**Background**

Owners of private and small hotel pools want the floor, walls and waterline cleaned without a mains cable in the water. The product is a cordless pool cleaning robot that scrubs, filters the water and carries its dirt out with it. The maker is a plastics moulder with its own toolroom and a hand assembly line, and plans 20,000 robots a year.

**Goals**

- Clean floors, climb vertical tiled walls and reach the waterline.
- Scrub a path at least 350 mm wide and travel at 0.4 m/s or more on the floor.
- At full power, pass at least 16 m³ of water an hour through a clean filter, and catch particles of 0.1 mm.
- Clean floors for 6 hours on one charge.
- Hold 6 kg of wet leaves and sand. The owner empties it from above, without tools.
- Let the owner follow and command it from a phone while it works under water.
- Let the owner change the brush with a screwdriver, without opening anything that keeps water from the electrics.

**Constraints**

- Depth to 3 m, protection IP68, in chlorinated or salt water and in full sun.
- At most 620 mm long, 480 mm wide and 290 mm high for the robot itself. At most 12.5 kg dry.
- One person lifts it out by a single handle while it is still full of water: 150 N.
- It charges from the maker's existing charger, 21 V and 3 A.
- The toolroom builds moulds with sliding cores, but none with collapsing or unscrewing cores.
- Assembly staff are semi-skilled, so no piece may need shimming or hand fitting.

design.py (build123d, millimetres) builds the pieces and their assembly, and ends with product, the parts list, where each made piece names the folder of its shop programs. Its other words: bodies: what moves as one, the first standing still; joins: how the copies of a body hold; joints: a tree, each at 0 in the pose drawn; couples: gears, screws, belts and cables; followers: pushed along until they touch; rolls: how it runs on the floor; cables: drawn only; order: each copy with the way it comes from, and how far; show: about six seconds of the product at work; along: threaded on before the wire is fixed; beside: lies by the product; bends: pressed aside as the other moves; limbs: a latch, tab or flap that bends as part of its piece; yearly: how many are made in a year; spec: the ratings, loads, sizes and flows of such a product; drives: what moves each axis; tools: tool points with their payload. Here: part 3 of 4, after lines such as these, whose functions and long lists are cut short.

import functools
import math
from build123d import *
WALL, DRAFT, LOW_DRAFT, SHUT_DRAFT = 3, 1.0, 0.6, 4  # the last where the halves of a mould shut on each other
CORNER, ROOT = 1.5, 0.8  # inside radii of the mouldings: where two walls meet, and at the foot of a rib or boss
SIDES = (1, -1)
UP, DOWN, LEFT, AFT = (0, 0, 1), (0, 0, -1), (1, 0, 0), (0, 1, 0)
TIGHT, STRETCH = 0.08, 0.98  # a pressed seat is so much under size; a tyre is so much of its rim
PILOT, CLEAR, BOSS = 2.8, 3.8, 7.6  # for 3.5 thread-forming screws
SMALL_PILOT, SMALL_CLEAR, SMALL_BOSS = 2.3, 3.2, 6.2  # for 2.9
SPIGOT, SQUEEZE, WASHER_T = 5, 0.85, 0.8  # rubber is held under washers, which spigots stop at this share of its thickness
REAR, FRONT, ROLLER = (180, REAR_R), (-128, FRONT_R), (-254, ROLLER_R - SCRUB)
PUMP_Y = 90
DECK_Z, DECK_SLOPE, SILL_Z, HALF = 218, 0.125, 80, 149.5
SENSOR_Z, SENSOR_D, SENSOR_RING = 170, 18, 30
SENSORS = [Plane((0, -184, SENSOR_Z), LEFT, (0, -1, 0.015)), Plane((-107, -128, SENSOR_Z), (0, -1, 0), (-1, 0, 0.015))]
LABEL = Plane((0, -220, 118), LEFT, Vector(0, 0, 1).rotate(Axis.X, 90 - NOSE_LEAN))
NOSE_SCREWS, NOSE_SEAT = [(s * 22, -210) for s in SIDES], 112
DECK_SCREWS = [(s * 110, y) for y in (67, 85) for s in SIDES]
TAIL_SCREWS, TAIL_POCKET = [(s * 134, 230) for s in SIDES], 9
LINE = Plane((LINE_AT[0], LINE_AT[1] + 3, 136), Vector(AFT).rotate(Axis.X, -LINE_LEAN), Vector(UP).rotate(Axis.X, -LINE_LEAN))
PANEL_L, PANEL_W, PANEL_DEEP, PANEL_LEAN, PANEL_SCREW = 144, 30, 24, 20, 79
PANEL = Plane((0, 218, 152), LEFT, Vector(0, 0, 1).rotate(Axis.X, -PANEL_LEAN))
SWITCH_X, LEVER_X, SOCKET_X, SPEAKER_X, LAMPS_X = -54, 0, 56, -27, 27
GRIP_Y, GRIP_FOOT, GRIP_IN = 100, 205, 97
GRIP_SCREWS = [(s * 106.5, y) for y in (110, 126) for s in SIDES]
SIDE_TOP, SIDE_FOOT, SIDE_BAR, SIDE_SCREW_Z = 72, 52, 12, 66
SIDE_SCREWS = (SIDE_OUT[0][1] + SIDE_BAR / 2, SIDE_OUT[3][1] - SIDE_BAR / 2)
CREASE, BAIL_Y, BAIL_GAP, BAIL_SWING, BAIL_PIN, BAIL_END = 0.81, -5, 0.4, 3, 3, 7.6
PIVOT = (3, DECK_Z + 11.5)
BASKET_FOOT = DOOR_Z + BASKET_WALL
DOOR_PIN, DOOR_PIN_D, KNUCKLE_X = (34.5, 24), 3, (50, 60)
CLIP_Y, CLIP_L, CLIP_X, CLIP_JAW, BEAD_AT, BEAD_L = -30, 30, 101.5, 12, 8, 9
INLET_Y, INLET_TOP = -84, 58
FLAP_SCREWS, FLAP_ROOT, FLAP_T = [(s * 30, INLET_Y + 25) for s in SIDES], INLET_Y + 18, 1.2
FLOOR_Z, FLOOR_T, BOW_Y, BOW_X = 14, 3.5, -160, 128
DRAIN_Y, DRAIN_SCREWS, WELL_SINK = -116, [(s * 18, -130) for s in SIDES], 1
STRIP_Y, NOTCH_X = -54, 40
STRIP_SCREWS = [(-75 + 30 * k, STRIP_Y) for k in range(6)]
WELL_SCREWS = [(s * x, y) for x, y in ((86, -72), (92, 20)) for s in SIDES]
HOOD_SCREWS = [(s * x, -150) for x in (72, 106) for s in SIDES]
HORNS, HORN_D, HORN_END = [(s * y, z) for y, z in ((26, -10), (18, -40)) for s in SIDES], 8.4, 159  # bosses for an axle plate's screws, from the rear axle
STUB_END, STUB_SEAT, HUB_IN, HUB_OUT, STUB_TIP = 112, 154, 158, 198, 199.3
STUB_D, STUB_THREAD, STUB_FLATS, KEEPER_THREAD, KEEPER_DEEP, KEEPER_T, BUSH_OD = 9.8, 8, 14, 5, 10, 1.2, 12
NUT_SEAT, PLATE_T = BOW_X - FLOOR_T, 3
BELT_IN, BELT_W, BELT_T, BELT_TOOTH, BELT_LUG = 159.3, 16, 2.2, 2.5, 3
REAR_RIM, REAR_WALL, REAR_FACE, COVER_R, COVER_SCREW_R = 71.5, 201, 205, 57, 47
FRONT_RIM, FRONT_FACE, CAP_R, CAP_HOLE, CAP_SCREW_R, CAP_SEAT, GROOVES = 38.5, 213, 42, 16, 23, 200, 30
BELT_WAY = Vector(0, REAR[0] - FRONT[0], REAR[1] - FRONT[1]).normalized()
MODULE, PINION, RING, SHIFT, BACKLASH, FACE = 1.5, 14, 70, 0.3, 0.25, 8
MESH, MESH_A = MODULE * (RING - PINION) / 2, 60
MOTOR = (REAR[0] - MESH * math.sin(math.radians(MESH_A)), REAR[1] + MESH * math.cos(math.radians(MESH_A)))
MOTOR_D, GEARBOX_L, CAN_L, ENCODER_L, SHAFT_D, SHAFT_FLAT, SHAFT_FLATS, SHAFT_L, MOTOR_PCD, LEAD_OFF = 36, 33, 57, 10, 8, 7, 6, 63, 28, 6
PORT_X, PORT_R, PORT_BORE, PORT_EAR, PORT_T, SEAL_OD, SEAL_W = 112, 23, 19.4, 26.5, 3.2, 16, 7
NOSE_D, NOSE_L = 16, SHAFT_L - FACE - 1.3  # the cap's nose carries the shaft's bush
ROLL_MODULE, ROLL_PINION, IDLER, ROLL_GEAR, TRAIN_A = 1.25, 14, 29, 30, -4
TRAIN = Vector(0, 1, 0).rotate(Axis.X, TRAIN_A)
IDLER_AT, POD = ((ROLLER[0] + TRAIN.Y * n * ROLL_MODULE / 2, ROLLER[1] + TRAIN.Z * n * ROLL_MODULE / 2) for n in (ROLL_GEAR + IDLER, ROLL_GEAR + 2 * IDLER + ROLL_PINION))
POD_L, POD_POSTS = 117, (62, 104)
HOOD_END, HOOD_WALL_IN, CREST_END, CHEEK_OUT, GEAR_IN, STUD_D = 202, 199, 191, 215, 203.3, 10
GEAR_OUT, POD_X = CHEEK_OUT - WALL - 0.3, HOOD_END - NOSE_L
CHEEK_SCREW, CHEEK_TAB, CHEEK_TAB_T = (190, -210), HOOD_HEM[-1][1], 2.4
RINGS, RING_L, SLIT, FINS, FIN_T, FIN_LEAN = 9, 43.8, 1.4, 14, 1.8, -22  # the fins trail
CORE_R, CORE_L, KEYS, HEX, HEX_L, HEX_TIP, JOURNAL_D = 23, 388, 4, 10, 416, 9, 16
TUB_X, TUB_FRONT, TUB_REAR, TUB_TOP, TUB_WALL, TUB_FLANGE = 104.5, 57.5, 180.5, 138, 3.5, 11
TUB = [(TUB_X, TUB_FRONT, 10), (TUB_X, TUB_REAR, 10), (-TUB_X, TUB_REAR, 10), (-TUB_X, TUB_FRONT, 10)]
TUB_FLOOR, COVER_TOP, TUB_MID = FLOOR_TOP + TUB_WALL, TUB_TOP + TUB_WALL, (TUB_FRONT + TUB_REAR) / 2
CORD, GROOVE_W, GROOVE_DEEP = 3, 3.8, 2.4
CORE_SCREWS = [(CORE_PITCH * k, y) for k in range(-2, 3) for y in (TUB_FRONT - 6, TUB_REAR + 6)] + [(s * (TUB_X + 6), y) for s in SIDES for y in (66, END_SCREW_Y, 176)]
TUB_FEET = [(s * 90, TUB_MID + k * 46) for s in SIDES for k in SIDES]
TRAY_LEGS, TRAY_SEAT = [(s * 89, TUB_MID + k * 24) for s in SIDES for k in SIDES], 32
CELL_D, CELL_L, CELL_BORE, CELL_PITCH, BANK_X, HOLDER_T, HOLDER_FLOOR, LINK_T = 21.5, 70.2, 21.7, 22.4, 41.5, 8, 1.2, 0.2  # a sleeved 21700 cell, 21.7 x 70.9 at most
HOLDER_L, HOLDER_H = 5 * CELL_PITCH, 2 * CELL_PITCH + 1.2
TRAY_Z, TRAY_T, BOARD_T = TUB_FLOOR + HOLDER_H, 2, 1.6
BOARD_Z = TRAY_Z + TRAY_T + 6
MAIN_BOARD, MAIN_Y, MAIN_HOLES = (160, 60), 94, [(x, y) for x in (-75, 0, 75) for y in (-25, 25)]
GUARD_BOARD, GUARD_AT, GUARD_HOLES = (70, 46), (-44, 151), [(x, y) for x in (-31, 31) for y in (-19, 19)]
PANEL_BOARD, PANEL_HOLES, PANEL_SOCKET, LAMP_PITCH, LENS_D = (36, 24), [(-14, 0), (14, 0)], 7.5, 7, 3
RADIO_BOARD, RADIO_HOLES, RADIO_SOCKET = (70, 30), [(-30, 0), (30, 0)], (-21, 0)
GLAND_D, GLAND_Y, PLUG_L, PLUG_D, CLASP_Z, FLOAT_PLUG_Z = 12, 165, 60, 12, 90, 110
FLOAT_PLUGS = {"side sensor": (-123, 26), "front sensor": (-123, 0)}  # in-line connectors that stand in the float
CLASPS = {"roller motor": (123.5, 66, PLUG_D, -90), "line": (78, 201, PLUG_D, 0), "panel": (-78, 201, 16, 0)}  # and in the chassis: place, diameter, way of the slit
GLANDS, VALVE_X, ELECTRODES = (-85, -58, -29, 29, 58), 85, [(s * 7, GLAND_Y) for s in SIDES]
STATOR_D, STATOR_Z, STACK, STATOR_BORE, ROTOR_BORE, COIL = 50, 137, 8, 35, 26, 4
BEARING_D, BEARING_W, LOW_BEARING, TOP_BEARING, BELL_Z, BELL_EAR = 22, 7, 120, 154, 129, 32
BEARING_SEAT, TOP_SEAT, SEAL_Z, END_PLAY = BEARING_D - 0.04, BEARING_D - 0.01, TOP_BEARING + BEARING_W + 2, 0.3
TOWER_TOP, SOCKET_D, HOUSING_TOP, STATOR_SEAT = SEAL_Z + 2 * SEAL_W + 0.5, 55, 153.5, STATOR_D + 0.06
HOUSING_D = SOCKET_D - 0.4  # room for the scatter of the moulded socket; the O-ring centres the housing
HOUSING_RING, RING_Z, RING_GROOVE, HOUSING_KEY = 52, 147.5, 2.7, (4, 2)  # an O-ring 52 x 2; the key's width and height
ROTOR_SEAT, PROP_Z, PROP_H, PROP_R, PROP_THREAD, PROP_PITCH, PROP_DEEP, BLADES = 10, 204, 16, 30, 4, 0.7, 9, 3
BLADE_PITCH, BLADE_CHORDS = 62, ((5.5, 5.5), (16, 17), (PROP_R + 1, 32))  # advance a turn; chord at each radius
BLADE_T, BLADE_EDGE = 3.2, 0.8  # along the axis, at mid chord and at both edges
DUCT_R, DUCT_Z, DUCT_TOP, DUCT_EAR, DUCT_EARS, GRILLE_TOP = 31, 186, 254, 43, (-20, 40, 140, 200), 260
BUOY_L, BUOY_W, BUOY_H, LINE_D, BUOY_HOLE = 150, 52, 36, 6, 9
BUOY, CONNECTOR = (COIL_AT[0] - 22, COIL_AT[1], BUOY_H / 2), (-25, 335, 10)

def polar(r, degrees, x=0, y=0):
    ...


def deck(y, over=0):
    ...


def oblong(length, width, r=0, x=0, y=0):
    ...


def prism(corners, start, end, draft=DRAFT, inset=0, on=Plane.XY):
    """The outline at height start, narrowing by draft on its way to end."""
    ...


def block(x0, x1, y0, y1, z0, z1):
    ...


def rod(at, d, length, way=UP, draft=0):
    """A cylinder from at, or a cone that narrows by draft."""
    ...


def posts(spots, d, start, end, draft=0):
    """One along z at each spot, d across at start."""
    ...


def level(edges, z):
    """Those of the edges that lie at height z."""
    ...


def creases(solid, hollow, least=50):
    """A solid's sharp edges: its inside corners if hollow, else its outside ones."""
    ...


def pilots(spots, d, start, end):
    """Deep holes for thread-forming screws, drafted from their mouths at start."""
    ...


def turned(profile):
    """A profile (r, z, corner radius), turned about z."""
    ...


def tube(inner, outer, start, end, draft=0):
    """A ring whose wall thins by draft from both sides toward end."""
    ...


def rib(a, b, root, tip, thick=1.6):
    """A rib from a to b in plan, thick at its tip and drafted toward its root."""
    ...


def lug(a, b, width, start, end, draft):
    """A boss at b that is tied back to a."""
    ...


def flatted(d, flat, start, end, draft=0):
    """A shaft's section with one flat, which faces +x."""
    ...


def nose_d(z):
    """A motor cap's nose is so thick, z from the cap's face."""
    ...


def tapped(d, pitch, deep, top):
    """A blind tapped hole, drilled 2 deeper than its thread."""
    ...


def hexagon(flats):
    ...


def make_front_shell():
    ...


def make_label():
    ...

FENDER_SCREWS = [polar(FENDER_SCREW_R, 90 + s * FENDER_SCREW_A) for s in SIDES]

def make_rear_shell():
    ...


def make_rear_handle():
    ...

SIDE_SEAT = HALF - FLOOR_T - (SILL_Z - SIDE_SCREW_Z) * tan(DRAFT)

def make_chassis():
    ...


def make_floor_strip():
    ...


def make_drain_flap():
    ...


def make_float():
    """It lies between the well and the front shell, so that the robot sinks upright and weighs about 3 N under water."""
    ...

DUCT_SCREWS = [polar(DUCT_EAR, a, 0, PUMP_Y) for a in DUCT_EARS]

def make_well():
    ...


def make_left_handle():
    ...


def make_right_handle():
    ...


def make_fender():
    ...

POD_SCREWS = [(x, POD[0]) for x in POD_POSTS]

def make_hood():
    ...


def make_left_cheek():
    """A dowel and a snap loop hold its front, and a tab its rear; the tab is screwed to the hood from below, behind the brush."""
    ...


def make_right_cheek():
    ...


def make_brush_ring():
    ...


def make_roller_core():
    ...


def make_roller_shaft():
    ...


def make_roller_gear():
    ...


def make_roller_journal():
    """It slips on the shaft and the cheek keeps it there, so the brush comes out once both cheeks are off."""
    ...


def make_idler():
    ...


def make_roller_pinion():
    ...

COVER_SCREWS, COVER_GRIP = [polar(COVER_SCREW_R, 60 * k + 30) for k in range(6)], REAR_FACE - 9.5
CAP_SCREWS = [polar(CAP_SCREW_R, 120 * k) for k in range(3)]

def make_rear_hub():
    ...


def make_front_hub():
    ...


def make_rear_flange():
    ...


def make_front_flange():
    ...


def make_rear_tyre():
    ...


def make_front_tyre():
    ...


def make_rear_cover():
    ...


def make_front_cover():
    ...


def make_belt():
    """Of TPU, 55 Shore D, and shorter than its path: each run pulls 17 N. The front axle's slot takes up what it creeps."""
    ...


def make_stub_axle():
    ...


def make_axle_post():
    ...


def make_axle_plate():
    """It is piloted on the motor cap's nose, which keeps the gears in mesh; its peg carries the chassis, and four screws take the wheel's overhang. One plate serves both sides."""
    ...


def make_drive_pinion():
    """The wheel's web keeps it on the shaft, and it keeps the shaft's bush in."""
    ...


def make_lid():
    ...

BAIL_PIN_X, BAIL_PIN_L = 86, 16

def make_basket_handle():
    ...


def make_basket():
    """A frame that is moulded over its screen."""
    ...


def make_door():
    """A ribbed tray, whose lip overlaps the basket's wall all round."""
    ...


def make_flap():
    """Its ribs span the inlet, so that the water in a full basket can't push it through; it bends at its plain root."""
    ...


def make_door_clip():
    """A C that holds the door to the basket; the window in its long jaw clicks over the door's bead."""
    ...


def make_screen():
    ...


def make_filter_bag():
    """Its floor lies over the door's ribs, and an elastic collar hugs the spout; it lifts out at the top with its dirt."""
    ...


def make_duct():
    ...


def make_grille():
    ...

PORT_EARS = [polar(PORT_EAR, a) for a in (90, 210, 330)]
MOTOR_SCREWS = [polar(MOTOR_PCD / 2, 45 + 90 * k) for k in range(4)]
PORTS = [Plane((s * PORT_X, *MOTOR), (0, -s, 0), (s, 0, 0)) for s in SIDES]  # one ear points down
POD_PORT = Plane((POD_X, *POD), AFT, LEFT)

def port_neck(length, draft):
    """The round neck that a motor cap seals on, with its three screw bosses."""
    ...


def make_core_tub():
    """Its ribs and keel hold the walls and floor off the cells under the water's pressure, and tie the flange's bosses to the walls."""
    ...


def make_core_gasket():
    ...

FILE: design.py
BELL_SCREWS = [polar(BELL_EAR, a, 0, PUMP_Y) for a in (90, 210, 330)]
COVER_HOLES = [(x, GLAND_Y) for x in (*GLANDS, VALVE_X)]


def pump_socket():
    """The collar in the cover that takes the pump's housing from below, up to its lip; the O-ring seals in its bore."""
    r = SOCKET_D / 2
    return turned([(r + 0.7, TUB_TOP), (r + 2.9, TUB_TOP), (r + 2.9, COVER_TOP), (r + 2.6, HOUSING_TOP + 2.5), (r - 2.5, HOUSING_TOP + 2.5), (r - 2.5, HOUSING_TOP), (r, HOUSING_TOP), (r + 0.12, TUB_TOP + 2)])


HOUSING_BORE = [(STATOR_SEAT / 2 + 0.4, BELL_Z), (STATOR_SEAT / 2, BELL_Z + 0.7), (STATOR_SEAT / 2, STATOR_Z + STACK), (STATOR_D / 2 - 1.3, STATOR_Z + STACK), (STATOR_D / 2 - 1.3, HOUSING_TOP - WALL),
                (TOP_SEAT / 2 + 0.4, HOUSING_TOP - WALL), (TOP_SEAT / 2, HOUSING_TOP - WALL + 0.7), (TOP_SEAT / 2, SEAL_Z - 2), (BEARING_D / 2 - 1.5, SEAL_Z - 2)]
SEAL_BORE = [(BEARING_D / 2 + 0.4, TOWER_TOP), (BEARING_D / 2 - 0.07, TOWER_TOP - 1), (BEARING_D / 2 - 0.07, SEAL_Z), (BEARING_D / 2 - 1.5, SEAL_Z)]
HOUSING_NECK = [(BEARING_D / 2 + 2.5, TOWER_TOP), (BEARING_D / 2 + 3, TOWER_TOP - 0.5), (BEARING_D / 2 + 3, HOUSING_TOP), (HOUSING_D / 2 - 0.8, HOUSING_TOP), (HOUSING_D / 2, HOUSING_TOP - 1.5)]
GROOVE_ROOT = HOUSING_RING / 2 - 0.05


def housing_key(play=0):
    wide, high = HOUSING_KEY
    return block(play - wide / 2, wide / 2 - play, STATOR_D / 2 - 1, HOUSING_D / 2 + (-0.1 if play else 1), BELL_Z - 1, BELL_Z + high - 3 * play)


def make_pump_housing():
    """It holds the stator, the upper bearing and the seals on one axis, and its top stands in the pump's flow: 19 W of loss warm the stator by about 15 K."""
    with BuildPart() as housing:
        with BuildSketch(Plane.XZ):
            Polygon(*HOUSING_BORE, *SEAL_BORE[::-1], *HOUSING_NECK, (HOUSING_D / 2, BELL_Z), align=None)
        revolve(axis=Axis.Z)
        add([tube(GROOVE_ROOT, HOUSING_D, RING_Z - RING_GROOVE / 2, RING_Z + RING_GROOVE / 2), housing_key()], mode=Mode.SUBTRACT)
    return housing.part


def make_core_cover():
    with BuildPart() as cover:
        add(prism(TUB, TUB_TOP, COVER_TOP, DRAFT, -TUB_FLANGE))
        add(prism(TUB, TUB_TOP, TUB_TOP - 3, 0, TUB_WALL + 0.3) - prism(TUB, TUB_TOP, TUB_TOP - 3, 0, TUB_WALL + 2) - posts([(0, PUMP_Y)], STATOR_D + 9, BELL_Z, TUB_TOP))  # pilot in the tub
        add([rib((x, TUB_FRONT + 4.5), (x, TUB_REAR - 4.5), TUB_TOP + 1, TUB_TOP - 11, 1.7) for x in (-72, -43, 43, 72)])
        add([rib((s * 15, PUMP_Y + 25.5), (s * 15, TUB_REAR - 4.5), TUB_TOP + 1, BELL_Z + 0.5, 1.7) for s in SIDES])  # they keep the pump upright under the water's pressure
        add(posts([(0, PUMP_Y)], SOCKET_D + 3, TUB_TOP, COVER_TOP), mode=Mode.SUBTRACT)
        add(Pos(0, PUMP_Y) * pump_socket())
        fillet(level(creases(cover.solid(), True), COVER_TOP), CORNER)
        add(posts(BELL_SCREWS, SMALL_BOSS, BELL_Z, TUB_TOP + 1, -DRAFT))
        add(pilots(BELL_SCREWS, SMALL_PILOT, BELL_Z, TUB_TOP + 0.5) + posts(CORE_SCREWS, CLEAR, TUB_TOP, COVER_TOP) + posts(COVER_HOLES, GLAND_D + 0.3, TUB_TOP, COVER_TOP) + posts(ELECTRODES, 3.05, TUB_TOP, COVER_TOP), mode=Mode.SUBTRACT)
    return cover.part


BELL_SPIGOT, BELL_TOP = STATOR_SEAT + TIGHT, STATOR_Z - END_PLAY

def make_end_bell():
    """Its spigot, three thin arcs that give, is pressed into the housing's bore below the stator and centres the lower bearing there; its key stops the housing from turning."""
    r, b, plate = BELL_SPIGOT / 2, BEARING_D / 2, BELL_Z - WALL
    with BuildPart() as bell:
        add(turned([(b - 1.8, LOW_BEARING - 2), (b + 2.5, LOW_BEARING - 2), (b + 2.7, plate), (r + 2.4, plate), (r + 2.4, BELL_Z), (r, BELL_Z), (r - 0.07, BELL_TOP - 0.7), (r - 0.4, BELL_TOP), (r - 1.35, BELL_TOP), (r - 1.8, BELL_Z), (b + 0.5, BELL_Z), (BEARING_SEAT / 2, BELL_Z - 1.5), (BEARING_SEAT / 2, LOW_BEARING), (b - 1.8, LOW_BEARING)]))
        with BuildSketch(Plane.XY.offset(plate)):
            with PolarLocations(BELL_EAR - 3, 3, 90):
                SlotCenterToCenter(6, 8)
        extrude(amount=WALL)
        with Locations((0, 0, BELL_Z)):
            with PolarLocations(BELL_EAR, 3, 90):
                Hole(SMALL_CLEAR / 2)
        add(housing_key(0.1))
        add([prism(oblong(16, 6.4, 3.1, 23.5), plate, BELL_TOP, -LOW_DRAFT).rotate(Axis.Z, a) for a in (30, 150, 270)], mode=Mode.SUBTRACT)  # the motor's leads are laid in from the side, plugs and all
    return bell.part


PUMP_FLAT, PUMP_STEP, CENTRE_D, ROTOR_FOOT, KNURL_L = PROP_Z + 1, TOP_BEARING - END_PLAY, 4.6, STATOR_Z - 4, 7.2
PUMP_PROFILE = [(0, LOW_BEARING), (SHAFT_D / 2 - 0.5, LOW_BEARING), (SHAFT_D / 2, LOW_BEARING + 0.5), (SHAFT_D / 2, LOW_BEARING + BEARING_W), (ROTOR_SEAT / 2, LOW_BEARING + BEARING_W), (ROTOR_SEAT / 2, PUMP_STEP),
                (SHAFT_D / 2, PUMP_STEP), (SHAFT_D / 2, PROP_Z + PROP_H - 3.8), (SHAFT_D / 2 - 0.5, PROP_Z + PROP_H - 2.5), (0, PROP_Z + PROP_H - 2.5)]
PUMP_TIP = PUMP_PROFILE[-1][1]


def make_pump_shaft():
    """Knurled under the rotor's hub. The lower bearing takes the thrust; the upper one has end play."""
    with BuildPart() as shaft:
        with BuildSketch(Plane.XZ):
            Polygon(*PUMP_PROFILE, align=None)
        revolve(axis=Axis.Z)
        add(block(SHAFT_FLAT - SHAFT_D / 2, SHAFT_D, -SHAFT_D, SHAFT_D, PUMP_FLAT, PUMP_TIP), mode=Mode.SUBTRACT)
        add([tapped(PROP_THREAD, PROP_PITCH, PROP_DEEP, PUMP_TIP), rod((0, 0, PUMP_TIP), CENTRE_D, 1, DOWN, 30)], mode=Mode.SUBTRACT)
    return shaft.part


def make_rotor_hub():
    bore, r, foot, top = ROTOR_SEAT / 2 - 0.04, ROTOR_BORE / 2 - 0.02, ROTOR_FOOT, STATOR_Z + STACK + 2
    with BuildPart() as hub:
        add(turned([(bore, foot), (r + 2, foot), (r + 1.9, foot + 2), (r, foot + 2), (r - 0.11, top - 0.5), (r - 0.5, top), (r - 2.3, top), (r - 2.5, foot + WALL),
                    (bore + 2.8, foot + WALL), (bore + 2.6, top), (bore + 0.5, top), (bore + 0.1, foot + KNURL_L + 0.3), (bore, foot + KNURL_L)]))
    return hub.part


def blade_lines(wider=0):
    """One blade's middle line at each radius, from its trailing to its leading end; turning anticlockwise from above, it lifts the water."""
    return [[Vector(r, y, PROP_Z + PROP_H / 2 - y * BLADE_PITCH / math.tau / r) for y in (-chord / 2 - wider, chord / 2 + wider)] for r, chord in BLADE_CHORDS]


def blade_section(a, b):
    """A flat face on top, which pushes the water, and an arched back below."""
    edge = Vector(0, 0, BLADE_EDGE / 2)
    back = Edge.make_spline([a - edge, (a + b) / 2 + edge - Vector(0, 0, BLADE_T), b - edge], parameters=[0, 0.5, 1])
    return Wire([back, *Wire.make_polygon([b - edge, b + edge, a + edge, a - edge], close=False).edges()])


def make_propeller():
    top = PROP_Z + PROP_H
    blade = Solid.make_loft([blade_section(a, b) for a, b in blade_lines()]) & rod((0, 0, PROP_Z), 2 * PROP_R, PROP_H)
    with BuildPart() as propeller:
        add(rod((0, 0, PROP_Z), 15, PROP_H, UP, LOW_DRAFT))
        add([blade.rotate(Axis.Z, 360 * k / BLADES) for k in range(BLADES)])
        add(posts([(0, 0)], 15, PROP_Z, TOWER_TOP + 0.6, DRAFT))  # skirt that keeps the seals in and hair off the shaft
        add([flatted(SHAFT_D + 0.04, SHAFT_FLAT + 0.04, PUMP_TIP, PUMP_FLAT, -LOW_DRAFT), *posts([(0, 0)], SHAFT_D + 0.6, PUMP_FLAT, TOWER_TOP, -DRAFT)], mode=Mode.SUBTRACT)
        with Locations((0, 0, top)):
            Hole(PROP_THREAD / 2 + 0.15)
    return propeller.part


def make_motor_cap():
    """Gearbox, seals and the outer bush all sit in this one piece, so nothing can force the shaft out of line."""
    seal, top, bush = SEAL_OD / 2, 2.2 + 2 * SEAL_W, (SHAFT_D + 2 - TIGHT) / 2
    with BuildPart() as cap:
        add([rod((0, 0, 0), 2 * PORT_R + 2, PORT_T, UP, DRAFT), *(lug((x / 2, y / 2), (x, y), BOSS, 0, PORT_T, DRAFT) for x, y in PORT_EARS)])
        add([rod((0, 0, 1), SEAL_OD + 5, top + 1, UP, DRAFT), tube(MOTOR_D / 2 + 0.1, PORT_BORE - 0.2, 0, -1.5)])
        add(turned([(0, top), (nose_d(top) / 2, top), (nose_d(NOSE_L - 0.8) / 2, NOSE_L - 0.8), (NOSE_D / 2 - 0.5, NOSE_L), (0, NOSE_L)]))
        add(tube(19.7, 22.4, 0, 1.55), mode=Mode.SUBTRACT)  # groove for an O-ring 40 x 2
        add(turned([(0, 0), (seal + 0.4, 0), (seal, 0.6), (seal - 0.15, top), (bush + 0.4, top), (bush + 0.02, NOSE_L - 4.5), (bush - 0.02, NOSE_L - 0.4), (bush + 0.3, NOSE_L), (0, NOSE_L)]), mode=Mode.SUBTRACT)
        with Locations(*PORT_EARS, *MOTOR_SCREWS):
            Hole(SMALL_CLEAR / 2)
    return cap.part


POD_RISE = SILL_Z - POD[1]


def pod_form(inset=0):
    form = rod((0, 0, 0), 2 * (PORT_BORE - 0.1 + WALL - inset), POD_L - inset, DOWN, 0.52)
    return form.fillet(CORNER + WALL - inset, level(form.edges(), inset - POD_L))


def make_roller_pod():
    with BuildPart() as pod:
        add([pod_form(), port_neck(9, DRAFT)])
        add([rod((0, POD_RISE, x - POD_X), BOSS, POD_RISE - 15, (0, -1, 0), -DRAFT) for x in POD_POSTS])
        fillet(pod.edges(Select.NEW), ROOT)
        add(pod_form(WALL), mode=Mode.SUBTRACT)
        add([rod((0, POD_RISE, x - POD_X), PILOT + 0.1, POD_RISE - 22, (0, -1, 0), LOW_DRAFT) for x in POD_POSTS] + posts(PORT_EARS, SMALL_PILOT, 0, -9), mode=Mode.SUBTRACT)
        with Locations((LEAD_OFF, 0)):  # the gland stands in line with the motor's lead
            Hole((GLAND_D + 0.3) / 2)
    return pod.part


CELL_SPOTS = [((i - 2) * CELL_PITCH, (j - 0.5) * CELL_PITCH) for i in range(5) for j in range(2)]


def make_cell_holder():
    """Takes one end of ten cells. Its floor covers their rims, so that a link reaches only the poles; the links lie outside, in the gaps of its lip."""
    with BuildPart() as holder:
        add(prism(oblong(HOLDER_L + 1, HOLDER_H, 8), -HOLDER_FLOOR, HOLDER_T, LOW_DRAFT))
        add(posts(CELL_SPOTS, CELL_BORE, 0, HOLDER_T, -LOW_DRAFT) + posts(CELL_SPOTS, 13, -HOLDER_FLOOR, 0), mode=Mode.SUBTRACT)
        slots = [oblong(7, HOLDER_H + 4, 0, x) for x, _ in CELL_SPOTS[::2]] + [oblong(HOLDER_L + 4, 7, 0, 0, y) for _, y in CELL_SPOTS[:2]]
        add([prism(slot, 0, HOLDER_T, -LOW_DRAFT) for slot in slots], mode=Mode.SUBTRACT)  # the bores open into each other
        add(posts([((i - 1.5) * CELL_PITCH, 0) for i in range(4)], 7, -HOLDER_FLOOR, HOLDER_T, -DRAFT), mode=Mode.SUBTRACT)
        add(posts([(s * (HOLDER_L / 2 - 2.3), 0) for s in SIDES] + [((i - 1.5) * CELL_PITCH, s * (HOLDER_H / 2 - 3.4)) for i in range(4) for s in SIDES], 3, -HOLDER_FLOOR, HOLDER_T, -DRAFT), mode=Mode.SUBTRACT)
        with BuildSketch(Plane.XY.offset(-HOLDER_FLOOR)):
            with Locations(*[(x, math.copysign(HOLDER_H / 2 - 2.3, y)) for x, y in CELL_SPOTS]):
                Rectangle(10, 4.6)
        extrude(amount=-HOLDER_FLOOR)
    return holder.part


MAIN_POSTS = [(x, MAIN_Y + y) for x, y in MAIN_HOLES]
GUARD_POSTS = [(GUARD_AT[0] + x, GUARD_AT[1] + y) for x, y in GUARD_HOLES]


def make_board_tray():
    top = TRAY_Z + TRAY_T
    with BuildPart() as tray:
        add(prism(oblong(196, HOLDER_L + 1, 8, 0, TUB_MID), TRAY_Z, top, 0))
        add(posts(TRAY_LEGS, 11.6, TRAY_SEAT, TRAY_Z, -DRAFT) + posts(MAIN_POSTS + GUARD_POSTS, SMALL_BOSS, BOARD_Z, TRAY_Z, -DRAFT))
        add([rib((x, TUB_MID - 18), (x, TUB_MID + 18), TRAY_Z + 1, TRAY_Z - 6, 1.4) for x in (s * (BANK_X + k * (CELL_L / 2 + 2 * HOLDER_FLOOR + 1.2)) for s in SIDES for k in SIDES)])  # keeps the banks in
        add(posts(TRAY_LEGS, 7.6, TRAY_SEAT + TRAY_T, top, -DRAFT) + posts(TRAY_LEGS, CLEAR, TRAY_SEAT, top) + pilots(MAIN_POSTS + GUARD_POSTS, SMALL_PILOT, BOARD_Z, TRAY_Z + 1.2), mode=Mode.SUBTRACT)  # blind, so that no screw's point faces a cell
        add([prism(oblong(w, 40, 4, x, 172), TRAY_Z, top, 0) for x, w in ((-95, 30), (0, 14), (24, 14), (93, 30))], mode=Mode.SUBTRACT)  # open notches: the tray goes down past the pack's finished leads
    return tray.part


def bare_board(size, holes):
    with BuildPart() as board:
        with BuildSketch():
            RectangleRounded(*size, 2)
            with Locations(*holes):
                Circle(SMALL_CLEAR / 2, mode=Mode.SUBTRACT)
        extrude(amount=BOARD_T)
    return board.part


def make_main_board():
    return bare_board(MAIN_BOARD, MAIN_HOLES)


def make_protection_board():
    return bare_board(GUARD_BOARD, GUARD_HOLES)


def make_panel_board():
    return bare_board(PANEL_BOARD, PANEL_HOLES)


def make_radio_board():
    return bare_board(RADIO_BOARD, RADIO_HOLES)


# ---------------------------------------------------------------- panel and buoy
PANEL_FACE, PANEL_WALL, PANEL_GLAND_X, LAMPS_Z = 3, 2.5, -38, -8
LAMPS = [(LAMPS_X + k * LAMP_PITCH, 0) for k in (-1, 0, 1)]
PANEL_POSTS = [(LAMPS_X + x, y) for x, y in PANEL_HOLES]


def make_panel():
    with BuildPart() as panel:
        add(prism(oblong(2 * PANEL_SCREW + 10, PANEL_W + 6, 9), 0, PANEL_FACE, 0))
        add(prism(oblong(PANEL_L, PANEL_W, 6), 0, 2 - PANEL_DEEP))
        add(prism(oblong(PANEL_L, PANEL_W, 6), PANEL_FACE - PANEL_WALL, 2 - PANEL_DEEP, -LOW_DRAFT, 2.2), mode=Mode.SUBTRACT)
        fillet(level(panel.edges(), PANEL_FACE - PANEL_WALL), PANEL_WALL / 2)
        add(posts(PANEL_POSTS, SMALL_BOSS - 0.6, LAMPS_Z, 1, -DRAFT))
        add(pilots(PANEL_POSTS, SMALL_PILOT, LAMPS_Z, 0.8), mode=Mode.SUBTRACT)
        for x in (SWITCH_X, LEVER_X, SOCKET_X):  # a raised frame round each control
            add(prism(oblong(28, 24, 4, x), PANEL_FACE, PANEL_FACE + 1, 5) - prism(oblong(28, 24, 4, x), PANEL_FACE, PANEL_FACE + 1, -5, 1.6))
        add(rod((SPEAKER_X, 0, 0.5), 17, 0.8), mode=Mode.SUBTRACT)  # room for the speaker's cone
        add(posts(LAMPS, LENS_D + 0.05, 0, PANEL_FACE) + posts([(SPEAKER_X, 0), *(polar(5, 60 * k, SPEAKER_X) for k in range(6))], 2, 0, PANEL_FACE), mode=Mode.SUBTRACT)
        for x, d in ((SWITCH_X, 12.2), (LEVER_X, 6.2), (SOCKET_X, 12.2), (PANEL_SCREW, SMALL_CLEAR), (-PANEL_SCREW, SMALL_CLEAR)):
            with Locations((x, 0)):
                Hole(d / 2)
    return panel.part


def make_panel_back():
    with BuildPart() as back:
        add(prism(oblong(PANEL_L, PANEL_W, 6), -PANEL_DEEP, 2 - PANEL_DEEP, 0, 0.4))
        add(prism(oblong(PANEL_L, PANEL_W, 6), 2 - PANEL_DEEP, 3.5 - PANEL_DEEP, 0, 2.25) - prism(oblong(PANEL_L, PANEL_W, 6), 2 - PANEL_DEEP, 4 - PANEL_DEEP, 0, 3.5))
        with Locations((PANEL_GLAND_X, 0)):
            Hole((GLAND_D + 0.3) / 2)
    return back.part


def buoy_form(inset=0):
    with BuildPart() as form:
        add(prism(oblong(BUOY_L, BUOY_W, 22), 0, inset - BUOY_H / 2, 2, inset))
        fillet(form.faces().sort_by(Axis.Z)[0].edges(), 13 - inset)
    return form.part


def buoy_half(pilot):
    with BuildPart() as half:
        add(buoy_form())
        add(buoy_form(WALL), mode=Mode.SUBTRACT)
        if pilot:
            add(prism(oblong(BUOY_L, BUOY_W, 22), 0, 1.4, 0, 1.4) - prism(oblong(BUOY_L, BUOY_W, 22), 0, 2, 0, WALL))
            add(posts(RADIO_HOLES, SMALL_BOSS, -6, 1 - BUOY_H / 2, -DRAFT))
            add(pilots(RADIO_HOLES, SMALL_PILOT, -6, 2 - BUOY_H / 2), mode=Mode.SUBTRACT)
        else:
            add(prism(oblong(BUOY_L, BUOY_W, 22), 0, -1.5, 0, 1.3), mode=Mode.SUBTRACT)
        add(rod((-BUOY_L / 2 - 1, 0, 0), BUOY_HOLE, 6, LEFT), mode=Mode.SUBTRACT)
    return half.part


def make_buoy_bottom():
    return buoy_half(True)


def make_buoy_top():
    return buoy_half(False)


# ---------------------------------------------------------------- bought parts
def lathe(*profile):
    with BuildPart() as part:
        with BuildSketch(Plane.XZ):
            Polygon(*profile, align=None)
        revolve(axis=Axis.Z)
    return part.part


def make_screw(d, length, head, high, point=0):
    """A pan head screw; with a point it cuts its own thread."""
    tip = [(0.1 * d, -length), (d / 2, point - length)] if point else [(0.38 * d, -length), (d / 2, 0.12 * d - length)]
    with BuildPart() as screw:
        add(lathe((0, -length), *tip, (d / 2, 0), (head / 2, 0), (head / 2, 0.55 * high), (0.33 * head, high), (0, high)))
        with Locations((0, 0, high)):
            Box(0.55 * head, 0.13 * head, high, mode=Mode.SUBTRACT)
            Box(0.13 * head, 0.55 * head, high, mode=Mode.SUBTRACT)
    return screw.part


def make_tapping_screw(d, length):
    return make_screw(d, length, round(1.9 * d, 1), round(0.83 * d, 1), 0.8 * d)


def make_nut(d, flats, high, collar=0):
    with BuildPart() as nut:
        with BuildSketch():
            RegularPolygon(flats / 2, 6, major_radius=False)
        extrude(amount=high)
        if collar:
            add(rod((0, 0, high), flats - 0.8, collar, UP, 20))
        Hole(d / 2)
    return nut.part


def make_ring(bore, d, high):
    return lathe((bore / 2, 0), (d / 2, 0), (d / 2, high), (bore / 2, high))


def make_pin(d, length):
    lead = d / 10
    return lathe((0, 0), (d / 2 - lead, 0), (d / 2, lead), (d / 2, length - lead), (d / 2 - lead, length), (0, length))


def make_bush(bore, length, flange):
    return lathe((bore / 2 + 0.03, 1), (flange / 2, 1), (flange / 2, 0), (bore / 2 + 1, 0), (bore / 2 + 1, 1.8 - length), (bore / 2 + 0.7, 1 - length), (bore / 2 + 0.03, 1 - length))


def make_lip_seal(d):
    r, h = SHAFT_D / 2, (d - SHAFT_D) / 2
    case = [(0.93, 0), (1, 0.1), (1, 0.9), (0.93, 1), (0.76, 1), (0.72, 0.28)]
    lip = [(0.36, 0.28), (0.45, 0.66), (0.4, 0.95), (0.23, 0.95), (0, 0.72), (0.2, 0.28), (0.22, 0)]
    return lathe(*[(r + a * h, b * SEAL_W) for a, b in case + lip])


def make_o_ring(bore):
    with BuildPart() as ring:
        Torus(bore / 2 + 1, 1)
    return ring.part


def make_gland(bore):
    with BuildPart() as gland:
        add(lathe((0, -8), (6, -8), (6, 5.5), (8.35, 5.5), (8.35, 16), (6, 22), (0, 22)))
        add(prism(hexagon(15), 0, 3.5, 0))
        Hole(bore / 2)
    return gland.part


def make_test_valve():
    with BuildPart() as valve:
        add(lathe((0, -8), (6, -8), (6, 4), (5, 4), (5, 13), (4, 14), (0, 14)))
        add(prism(hexagon(15), 0, 4, 0))
    return valve.part


def make_gear_motor():
    r, back = MOTOR_D / 2, -GEARBOX_L - CAN_L
    with BuildPart() as motor:
        add(lathe((0, 2), (SEAL_OD / 2 - 0.05, 2), (SEAL_OD / 2 - 0.05, 0), (r - 0.4, 0), (r, -0.4), (r, -GEARBOX_L), (r - 0.6, -GEARBOX_L), (r - 0.1, -GEARBOX_L - 1), (r - 0.1, back + 1), (r - 1.8, back), (r - 1.8, back - ENCODER_L), (0, back - ENCODER_L)))
        add(rod((LEAD_OFF, 0, back - ENCODER_L), 6, 1, DOWN))  # grommet of the flying lead
        add(posts(MOTOR_SCREWS, 3, 0, -7) + posts([(0, 0)], SHAFT_D + 0.1, 2, -12), mode=Mode.SUBTRACT)
    return motor.part


def make_gear_motor_shaft():
    with BuildPart() as shaft:
        add(Pos(0, 0, -11.9) * make_pin(SHAFT_D, SHAFT_L + 11.9))
        add([block(s * SHAFT_FLATS / 2, s * SHAFT_D, -SHAFT_D, SHAFT_D, SHAFT_L - FACE, SHAFT_L) for s in SIDES], mode=Mode.SUBTRACT)
    return shaft.part


def make_stator():
    with BuildPart() as stator:
        add(make_ring(STATOR_BORE, STATOR_D, STACK))
        add(tube(STATOR_BORE / 2 + 1.3, STATOR_D / 2 - 1.8, -COIL, STACK + COIL))
        with Locations((0, 0, -COIL), (0, 0, STACK + COIL)):  # gaps between the eighteen coils
            with PolarLocations(21, 18):
                Box(7, 0.8, 6, mode=Mode.SUBTRACT)
        add(tube(STATOR_BORE / 2 + 0.4, 22.8, -COIL - 1.2, -COIL) & block(-30, 30, 0, 30, -9, 0))  # Hall board
    return stator.part


def make_rotor():
    with BuildPart() as rotor:
        add(tube(ROTOR_BORE / 2, STATOR_BORE / 2 - 0.6, -2, STACK + 2))
        with PolarLocations(STATOR_BORE / 2 - 0.6, 20):
            Box(4, 0.5, 40, mode=Mode.SUBTRACT)
    return rotor.part


def make_cell():
    return lathe((0, 0), (CELL_D / 2 - 0.5, 0), (CELL_D / 2, 0.5), (CELL_D / 2, CELL_L - 0.5), (CELL_D / 2 - 0.5, CELL_L), (0, CELL_L))


def make_link(columns):
    """A nickel ladder over so many pairs of cells, with a dimple on each pole."""
    with BuildPart() as link:
        with BuildSketch():
            RectangleRounded((columns - 1) * CELL_PITCH + 10, CELL_PITCH + 10, 2)
            if columns > 1:
                with GridLocations(CELL_PITCH, 0, columns - 1, 1):
                    RectangleRounded(10, 10, 2, mode=Mode.SUBTRACT)
        extrude(amount=LINK_T)
        with BuildSketch(Plane.XY.offset(LINK_T)):
            with GridLocations(CELL_PITCH, CELL_PITCH, columns, 2):
                Circle(4)
        extrude(amount=HOLDER_FLOOR)
    return link.part


def make_sensor():
    return lathe((0, 1), (9.3, 1), (10, 0), (SENSOR_D / 2, 0), (SENSOR_D / 2, -14), (5, -16), (0, -16))


def make_switch():
    return lathe((0, -18), (5, -18), (5, -10), (6, -10), (6, 0), (7, 0), (6.5, 1.8), (4.55, 1.8), (4.55, -2), (0, -2))


def make_switch_button():
    return lathe((0, 0), (4.5, 0), (4.5, 2), (4, 2.5), (0, 2.5))


def make_lever_switch():
    with BuildPart() as switch:
        add([block(-6.5, 6.5, -4, 4, -13, -PANEL_WALL), rod((0, 0, -3), 6, 8)])
        add(rod((0, 0, 5), 4.6, 3.5, DOWN, 20), mode=Mode.SUBTRACT)
    return switch.part


def make_lever():
    return lathe((0, 0), (0.9, 0), (1.6, 11), (1, 12), (0, 12))


def make_charging_socket():
    with BuildPart() as socket:
        add(lathe((0, -16), (4.5, -16), (4.5, -9), (6, -9), (6, 0), (7.5, 0), (7.5, 2), (4.5, 2), (4.5, -7), (0, -7)))
        add(posts([(-2, 0), (2, 0)], 1.4, -7, -1))
    return socket.part


def make_socket_plug():
    return lathe((0, -2.5), (4.4, -2.5), (5.1, -1.6), (5.1, -0.8), (4.5, -0.3), (4.5, 0), (9, 0), (9, 2), (7, 3.5), (0, 3.5))


def make_speaker():
    return lathe((0, -4), (5, -4), (10, -1.5), (10, 0), (8.5, 0), (0, -1))


def make_light_pipe():
    return lathe((0, -9.4), (LENS_D / 2, -9.4), (LENS_D / 2, 0), (2.2, 0), (1.4, 0.8), (0, 1))


def make_strain_relief():
    r, neck, lip = LINE_D / 2, BUOY_HOLE / 2 + 0.5, BUOY_HOLE / 2 + 2.5
    return lathe((r, -14), (r + 0.7, -14), (lip - 1, -2), (lip, -2), (lip, 0), (neck, 0), (neck, WALL + 0.4), (lip, WALL + 0.4), (lip, WALL + 3), (r, WALL + 3))


def make_lead_connector(d):
    r, end = d / 2, PLUG_L / 2
    return lathe((0, -end), (r / 2, -end), (r - 1, 9 - end), (r - 1, -9), (r, -8), (r, 8), (r - 1, 9), (r - 1, end - 9), (r / 2, end), (0, end))


def make_thermistor():
    with BuildPart() as film:
        add(tube(CELL_D / 2, CELL_D / 2 + 0.6, 0, 12) & block(-2.5, 2.5, 0, CELL_D, 0, 12))
    return film.part


def make_line_connector():
    with BuildPart() as connector:
        add(lathe((0, -50), (5, -50), (8, -36), (8, -24), (10, -23), (10, -4), (9, -3), (9, 3), (10, 4), (10, 20), (8, 21), (8, 36), (5, 50), (0, 50)))
        add([block(7, 9, -1.6, 1.6, -42, -27).rotate(Axis.Z, 60 * k) for k in range(6)], mode=Mode.SUBTRACT)  # grip of the cable nut
    return connector.part


# ---------------------------------------------------------------- places
def seat(at, way=UP):
    return Plane(Vector(at), z_dir=way).location


def seats(spots, z, way=UP):
    return [seat((x, y, z), way) for x, y in spots]


def axle(at, s, x_way):
    """The frame of what turns about x at (y, z), on side s."""
    return Plane((0, *at), x_way, (s, 0, 0)).location


def heading(degrees):
    return (0, *polar(1, degrees))


FLIP = Rot(180, 0, 0)
REAR_AXLES, FRONT_AXLES = ([axle(at, s, BELT_WAY) for s in SIDES] for at in (REAR, FRONT))
AXLES = REAR_AXLES + FRONT_AXLES
PLATES = [axle(REAR, s, (0, s, 0)) for s in SIDES]
PINION_A = 90 + MESH_A - (90 + MESH_A - math.degrees(math.atan2(BELT_WAY.Z, BELT_WAY.Y))) * RING / PINION
PINIONS = [axle(MOTOR, s, heading(PINION_A)) for s in SIDES]
POD_PINION, ROLLS = axle(POD, 1, heading(TRAIN_A + 180 / ROLL_PINION)), [axle(ROLLER, s, TRAIN) for s in SIDES]
CAPS = [port.location for port in (*PORTS, POD_PORT)]
PUMP, FACE_UP = Pos(0, PUMP_Y), PANEL.location * Pos(0, 0, PANEL_FACE)
HOLDERS = [Plane((s * BANK_X - k * CELL_L / 2, TUB_MID, TUB_FLOOR + HOLDER_H / 2), (0, k, 0), (k, 0, 0)).location for s in SIDES for k in SIDES]
GLAND_SEATS = [*seats(COVER_HOLES[:5], COVER_TOP), LINE.location, CAPS[2] * Pos(LEAD_OFF, 0, -POD_L) * FLIP, PANEL.location * Pos(PANEL_GLAND_X, 0, -PANEL_DEEP) * FLIP]
GLAND_WALLS = [TUB_WALL] * 5 + [WALL, WALL, 2]
LEAD_PLUGS = {name: (*at, FLOAT_PLUG_Z) for name, at in FLOAT_PLUGS.items()} | {name: (*at[:2], CLASP_Z) for name, at in CLASPS.items()}
RUBBER_SEATS = [*seats(STRIP_SCREWS, FLOOR_Z - SQUEEZE * WALL, DOWN), *seats(DRAIN_SCREWS, FLOOR_Z - SQUEEZE * FLAP_T, DOWN), *seats(FLAP_SCREWS, INLET_TOP + SQUEEZE * FLAP_T)]
SENSED_CELL, LEVER_THROW = 10, 24
# The links, each with its holder in a bank and the columns of cells that it joins: five groups of four cells; the front column of both banks is the middle group
LINKS = {"Middle link": (0, range(0, 3)), "Cell link": (0, range(3, 5)), "End link": (1, range(0, 1)), "Long link": (1, range(1, 5))}
BUOY_AT = Pos(BUOY) * Rot(0, 0, 180)
LINK_SEATS = {name: [at * Pos(SIDES[h] * (sum(columns) / len(columns) - 2) * CELL_PITCH, 0, -HOLDER_FLOOR - LINK_T) for at in HOLDERS[h::2]] for name, (h, columns) in LINKS.items()}
CLIPS = [Plane((s * (CLIP_X + 0.1), CLIP_Y, BASKET_FOOT), (s, 0, 0), (0, -s, 0)).location for s in SIDES]

if __name__ == "__main__":
    rear_hub, front_hub, rear_flange, front_flange, belt = make_rear_hub(), make_front_hub(), make_rear_flange(), make_front_flange(), make_belt()
    rear_tyre, front_tyre, rear_cover, front_cover, fender = make_rear_tyre(), make_front_tyre(), make_rear_cover(), make_front_cover(), make_fender()
    stub, axle_post, axle_plate, drive_pinion, brush_ring = make_stub_axle(), make_axle_post(), make_axle_plate(), make_drive_pinion(), make_brush_ring()
    motor_cap, gear_motor, motor_shaft, cell_holder, cell, door_clip = make_motor_cap(), make_gear_motor(), make_gear_motor_shaft(), make_cell_holder(), make_cell(), make_door_clip()
    screw_8, screw_9, short_screw, screw, long_screw, big_screw = (make_tapping_screw(*size) for size in ((2.9, 8), (2.9, 9.5), (3.5, 9.5), (3.5, 13), (3.5, 16), (4.2, 16)))
    keeper_screw, sealing_screw, keeper, washer, axle_nut = make_screw(5, 10, 9.5, 3.7), make_screw(3, 8, 5.6, 2.4), make_ring(5.3, 20, KEEPER_T), make_ring(8.4, 16, 1.6), make_nut(8, 13, 6.8, 2.4)
    wheel_bush, shaft_bush, roller_bush, drive_seal, pump_seal = make_bush(10, 7, 18), make_bush(8, 5.5, 15), make_bush(JOURNAL_D, 7, 24), make_lip_seal(SEAL_OD), make_lip_seal(BEARING_D)
    outer_ring, inner_ring, o_ring, gland, gland_nut, panel_nut = make_ring(13, BEARING_D, BEARING_W), make_ring(SHAFT_D, 12.5, BEARING_W), make_o_ring(40), make_gland(LINE_D), make_nut(GLAND_D, 15, 4), make_nut(12, 14, 3)
    sensor, sensor_nut, electrode, bail_pin = make_sensor(), make_nut(SENSOR_D, 20, 4), make_pin(3, 16), make_pin(BAIL_PIN, BAIL_PIN_L)
    end_link, cell_link, middle_link, long_link = (make_link(columns) for columns in range(1, 5))
    light_pipe, panel_screw, small_washer, small_nut = make_light_pipe(), make_screw(3, 12, 5.6, 2.4), make_ring(3.2, 7, 0.5), make_nut(3, 5.5, 2.4, 1.6)
    large_washer, lead_connector = make_ring(3.2, 9, WASHER_T), make_lead_connector(PLUG_D)
    assembly = Compound(children=[
        make_chassis(),  # Chassis-1
        make_well(),  # Well-1
        make_front_shell(),  # Front shell-1
        make_rear_shell(),  # Rear shell-1
        make_rear_handle(),  # Rear handle-1
        make_left_handle(),  # Left handle-1
        make_right_handle(),  # Right handle-1
        LABEL.location * make_label(),  # Label-1
        Pos(0, STRIP_Y, FLOOR_Z) * make_floor_strip(),  # Floor strip-1
        *[at * fender for at in PLATES],  # Fender
        Pos(0, 0, FLOOR_Z - FLAP_T) * make_drain_flap(),  # Drain flap-1
        make_float(),  # Float-1
        *[at * large_washer for at in RUBBER_SEATS],  # Large washer
        *[at * Pos(0, 0, WASHER_T) * screw_9 for at in RUBBER_SEATS[:6]],  # Strip screw
        *[at * Pos(0, 0, WASHER_T) * screw_9 for at in RUBBER_SEATS[6:]],  # Flap screw
        *[at * short_screw for at in seats(WELL_SCREWS, FLOOR_Z + WELL_SINK, DOWN)],  # Well screw
        *[at * screw for at in seats(NOSE_SCREWS, NOSE_SEAT - WALL, DOWN) + seats(TAIL_SCREWS, SILL_Z + WALL)],  # Shell screw
        *[Pos(x, y, deck(y, -0.5)) * long_screw for x, y in DECK_SCREWS],  # Deck screw
        *[at * big_screw for at in seats(GRIP_SCREWS, GRIP_FOOT - WALL, DOWN)],  # Handle screw
        *[seat((s * (SIDE_SEAT - 0.04), y, SIDE_SCREW_Z), (-s, 0, 0)) * big_screw for s in SIDES for y in SIDE_SCREWS],  # Side screw
        *[at * Pos(x, y, HALF + PLATE_T) * screw for at in PLATES for x, y in FENDER_SCREWS],  # Fender screw
        *[face.location * sensor for face in SENSORS],  # Ultrasonic sensor
        *[face.location * Pos(0, 0, -WALL) * FLIP * sensor_nut for face in SENSORS],  # Sensor nut
        *[at * axle_plate for at in PLATES],  # Axle plate
        *[at * Pos(x, y, HORN_END + WALL) * big_screw for at in PLATES for x, y in HORNS],  # Plate screw
        *[at * axle_post for at in FRONT_AXLES],  # Axle post
        *[at * stub for at in AXLES],  # Stub axle
        *[at * Pos(0, 0, NUT_SEAT) * FLIP * washer for at in AXLES],  # Axle washer
        *[at * Pos(0, 0, NUT_SEAT - 1.6) * FLIP * axle_nut for at in AXLES],  # Axle nut
        *[at * Pos(0, 0, STUB_TIP) * keeper for at in AXLES],  # Keeper
        *[at * Pos(0, 0, STUB_TIP + KEEPER_T) * keeper_screw for at in AXLES],  # Keeper screw
        *[at * end * wheel_bush for at in AXLES for end in (Pos(0, 0, HUB_IN) * FLIP, Pos(0, 0, HUB_OUT))],  # Wheel bush
        *[at * rear_hub for at in REAR_AXLES],  # Rear hub
        *[at * rear_flange for at in REAR_AXLES],  # Rear flange
        *[at * rear_tyre for at in REAR_AXLES],  # Rear tyre
        *[at * rear_cover for at in REAR_AXLES],  # Rear cover
        *[at * Pos(x, y, REAR_FACE) * screw_9 for at in REAR_AXLES for x, y in COVER_SCREWS],  # Rear cover screw
        *[at * front_hub for at in FRONT_AXLES],  # Front hub
        *[at * front_flange for at in FRONT_AXLES],  # Front flange
        *[at * front_tyre for at in FRONT_AXLES],  # Front tyre
        *[at * front_cover for at in FRONT_AXLES],  # Front cover

        *[at * Pos(x, y, CAP_SEAT - WALL) * FLIP * screw_9 for at in FRONT_AXLES for x, y in CAP_SCREWS],  # Front cover screw
        *[at * Pos(0, 0, BELT_IN + BELT_W / 2) * FLIP * belt for at in REAR_AXLES],  # Belt
        *[at * drive_pinion for at in PINIONS],  # Drive pinion
        *[at * motor_cap for at in CAPS],  # Motor cap
        *[at * gear_motor for at in CAPS],  # Gear motor
        *[at * Pos(0, 0, x) * motor_shaft for at, x in zip((*PINIONS, POD_PINION), (PORT_X, PORT_X, POD_X))],  # Gear motor shaft
        *[at * Pos(0, 0, 2.2 + k * SEAL_W) * drive_seal for at in CAPS for k in (1, 0)],  # Drive seal
        *[at * Pos(0, 0, 0.78) * o_ring for at in CAPS],  # Cap ring
        *[at * Pos(x, y, PORT_T) * sealing_screw for at in CAPS for x, y in MOTOR_SCREWS],  # Motor screw
        *[at * Pos(x, y, PORT_T) * screw_9 for at in CAPS for x, y in PORT_EARS],  # Cap screw
        *[at * Pos(0, 0, NOSE_L) * shaft_bush for at in CAPS],  # Shaft bush
        make_hood(),  # Hood-1
        make_left_cheek(),  # Left cheek-1
        make_right_cheek(),  # Right cheek-1
        *[at * screw for at in seats(HOOD_SCREWS + POD_SCREWS, SILL_Z + WALL)],  # Hood screw
        *[seat((s * CHEEK_SCREW[0], CHEEK_SCREW[1], CHEEK_TAB - CHEEK_TAB_T), DOWN) * screw_9 for s in SIDES],  # Cheek screw
        CAPS[2] * make_roller_pod(),  # Roller pod-1
        POD_PINION * make_roller_pinion(),  # Roller pinion-1
        axle(IDLER_AT, 1, TRAIN) * make_idler(),  # Idler-1
        seat((HOOD_END, *IDLER_AT), LEFT) * make_ring(STUD_D, STUD_D + 2, 9.5),  # Idler sleeve-1
        ROLLS[0] * make_roller_gear(),  # Roller gear-1
        ROLLS[1] * make_roller_journal(),  # Roller journal-1
        ROLLS[0] * make_roller_shaft(),  # Roller shaft-1
        ROLLS[0] * make_roller_core(),  # Roller core-1
        *[ROLLS[0] * Pos(0, 0, (k - (RINGS - 1) / 2) * RING_L) * Rot(0, 0, 360 / KEYS) * brush_ring for k in range(RINGS)],  # Brush ring
        *[at * Pos(0, 0, HOOD_END) * roller_bush for at in ROLLS],  # Roller bush
        make_core_tub(),  # Core tub-1
        make_core_cover(),  # Core cover-1
        Pos(0, 0, TUB_TOP - GROOVE_DEEP / 2) * make_core_gasket(),  # Core gasket-1
        *[at * screw for at in seats(CORE_SCREWS, COVER_TOP)],  # Core screw
        *[at * screw for at in seats(TUB_FEET, FLOOR_Z, DOWN)],  # Foot screw
        *[at * cell_holder for at in HOLDERS],  # Cell holder
        *[at * Pos(x, y) * cell for at in HOLDERS[::2] for x, y in CELL_SPOTS],  # Cell
        *[at * long_link for at in LINK_SEATS["Long link"]],  # Long link
        *[at * middle_link for at in LINK_SEATS["Middle link"]],  # Middle link
        *[at * cell_link for at in LINK_SEATS["Cell link"]],  # Cell link
        *[at * end_link for at in LINK_SEATS["End link"]],  # End link
        HOLDERS[0] * Pos(*CELL_SPOTS[SENSED_CELL - 1], 19) * make_thermistor(),  # Thermistor-1
        make_board_tray(),  # Board tray-1
        *[at * short_screw for at in seats(TRAY_LEGS, TRAY_SEAT + TRAY_T)],  # Tray screw
        Pos(0, MAIN_Y, BOARD_Z) * make_main_board(),  # Main board-1
        Pos(*GUARD_AT, BOARD_Z) * make_protection_board(),  # Protection board-1
        *[at * screw_8 for at in seats(MAIN_POSTS + GUARD_POSTS, BOARD_Z + BOARD_T)],  # Board screw
        *[at * gland for at in GLAND_SEATS],  # Gland
        Pos(VALVE_X, GLAND_Y, COVER_TOP) * make_test_valve(),  # Test valve-1
        *[at * Pos(0, 0, -wall) * FLIP * gland_nut for at, wall in zip((*GLAND_SEATS, Pos(VALVE_X, GLAND_Y, COVER_TOP)), (*GLAND_WALLS, TUB_WALL))],  # Gland nut
        *[Pos(at) * lead_connector for name, at in LEAD_PLUGS.items() if name != "panel"],  # Lead connector
        Pos(LEAD_PLUGS["panel"]) * make_lead_connector(CLASPS["panel"][2]),  # Panel connector-1
        *[at * electrode for at in seats(ELECTRODES, TUB_TOP - 5)],  # Water electrode
        PUMP * make_pump_housing(),  # Pump housing-1
        PUMP * Pos(0, 0, RING_Z) * make_o_ring(HOUSING_RING),  # Housing ring-1
        PUMP * Pos(0, 0, STATOR_Z) * make_stator(),  # Pump stator-1
        PUMP * Pos(0, 0, STATOR_Z) * make_rotor(),  # Pump rotor-1
        PUMP * make_rotor_hub(),  # Rotor hub-1
        PUMP * make_pump_shaft(),  # Pump shaft-1
        *[PUMP * Pos(0, 0, z) * outer_ring for z in (LOW_BEARING, TOP_BEARING)],  # Bearing outer ring
        *[PUMP * Pos(0, 0, z) * inner_ring for z in (LOW_BEARING, TOP_BEARING)],  # Bearing inner ring
        *[PUMP * Pos(0, 0, SEAL_Z + k * SEAL_W) * pump_seal for k in (0, 1)],  # Pump seal
        PUMP * make_end_bell(),  # End bell-1
        *[at * screw_9 for at in seats(BELL_SCREWS, BELL_Z - WALL, DOWN)],  # Bell screw
        PUMP * make_propeller(),  # Propeller-1
        PUMP * Pos(0, 0, PROP_Z + PROP_H) * make_screw(PROP_THREAD, 10, 8, 3.1),  # Propeller screw-1
        PUMP * make_duct(),  # Duct-1
        PUMP * make_grille(),  # Grille-1
        *[at * screw for at in seats(DUCT_SCREWS, DUCT_Z + WALL)],  # Duct screw
        make_basket(),  # Basket-1
        make_screen(),  # Screen-1
        make_filter_bag(),  # Filter bag-1
        make_lid(),  # Lid-1
        make_basket_handle(),  # Basket handle-1
        *[seat((s * BAIL_PIN_X, *PIVOT), (s, 0, 0)) * bail_pin for s in SIDES],  # Handle pin
        make_door(),  # Door-1
        seat((-65, *DOOR_PIN), LEFT) * make_pin(DOOR_PIN_D, 130),  # Door pin-1
        Pos(0, 0, INLET_TOP) * make_flap(),  # Flap-1
        *[at * door_clip for at in CLIPS],  # Door clip
        PANEL.location * make_panel(),  # Panel-1
        PANEL.location * make_panel_back(),  # Panel back-1
        *[FACE_UP * Pos(s * PANEL_SCREW, 0) * panel_screw for s in SIDES],  # Panel screw
        *[PANEL.location * Pos(s * PANEL_SCREW, 0, -WALL) * FLIP * small_washer for s in SIDES],  # Panel washer
        *[PANEL.location * Pos(s * PANEL_SCREW, 0, -WALL - 0.5) * FLIP * small_nut for s in SIDES],  # Panel locknut
        PANEL.location * Pos(LAMPS_X, 0, LAMPS_Z - BOARD_T) * make_panel_board(),  # Panel board-1
        *[PANEL.location * at * screw_9 for at in seats(PANEL_POSTS, LAMPS_Z - BOARD_T, DOWN)],  # Panel board screw
        FACE_UP * Pos(SWITCH_X, 0) * make_switch(),  # Power switch-1
        FACE_UP * Pos(SWITCH_X, 0) * make_switch_button(),  # Power button-1
        FACE_UP * Pos(LEVER_X, 0) * make_lever_switch(),  # Mode switch-1
        FACE_UP * Pos(LEVER_X, 0, 2) * Rot(0, -LEVER_THROW / 2, 0) * Pos(0, 0, -0.3) * make_lever(),  # Mode lever-1
        FACE_UP * Pos(LEVER_X, 0) * make_nut(6, 9, 2),  # Mode nut-1
        FACE_UP * Pos(SOCKET_X, 0) * make_charging_socket(),  # Charging socket-1
        FACE_UP * Pos(SOCKET_X, 0, 2) * make_socket_plug(),  # Socket plug-1
        *[FACE_UP * Pos(x, 0, -PANEL_WALL) * FLIP * panel_nut for x in (SWITCH_X, SOCKET_X)],  # Panel nut
        FACE_UP * Pos(SPEAKER_X, 0, -PANEL_WALL) * make_speaker(),  # Speaker-1
        *[FACE_UP * Pos(at) * light_pipe for at in LAMPS],  # Light pipe
        BUOY_AT * make_buoy_bottom(),  # Buoy bottom-1
        BUOY_AT * FLIP * make_buoy_top(),  # Buoy top-1
        BUOY_AT * seat((-BUOY_L / 2 - 0.2, 0, 0), LEFT) * make_strain_relief(),  # Strain relief-1
        BUOY_AT * Pos(0, 0, -6) * make_radio_board(),  # Radio board-1
        *[BUOY_AT * at * screw_9 for at in seats(RADIO_HOLES, BOARD_T - 6)],  # Radio board screw
        seat(CONNECTOR, LEFT) * make_line_connector(),  # Line connector-1
    ])


# ---------------------------------------------------------------- the product
WHITE, BLUE, RED, BLACK, GREY, STEEL = "#eceff4 plastic", "#0b3fa8 plastic", "#d0182a plastic", "#1b1c1e plastic", "#55585c plastic", "stainless steel"
POM, GF, PBT, SS = "acetal (POM)", "PA6-GF30", "PBT-GF30", "stainless steel 316"  # acetal and PBT keep their sizes under water
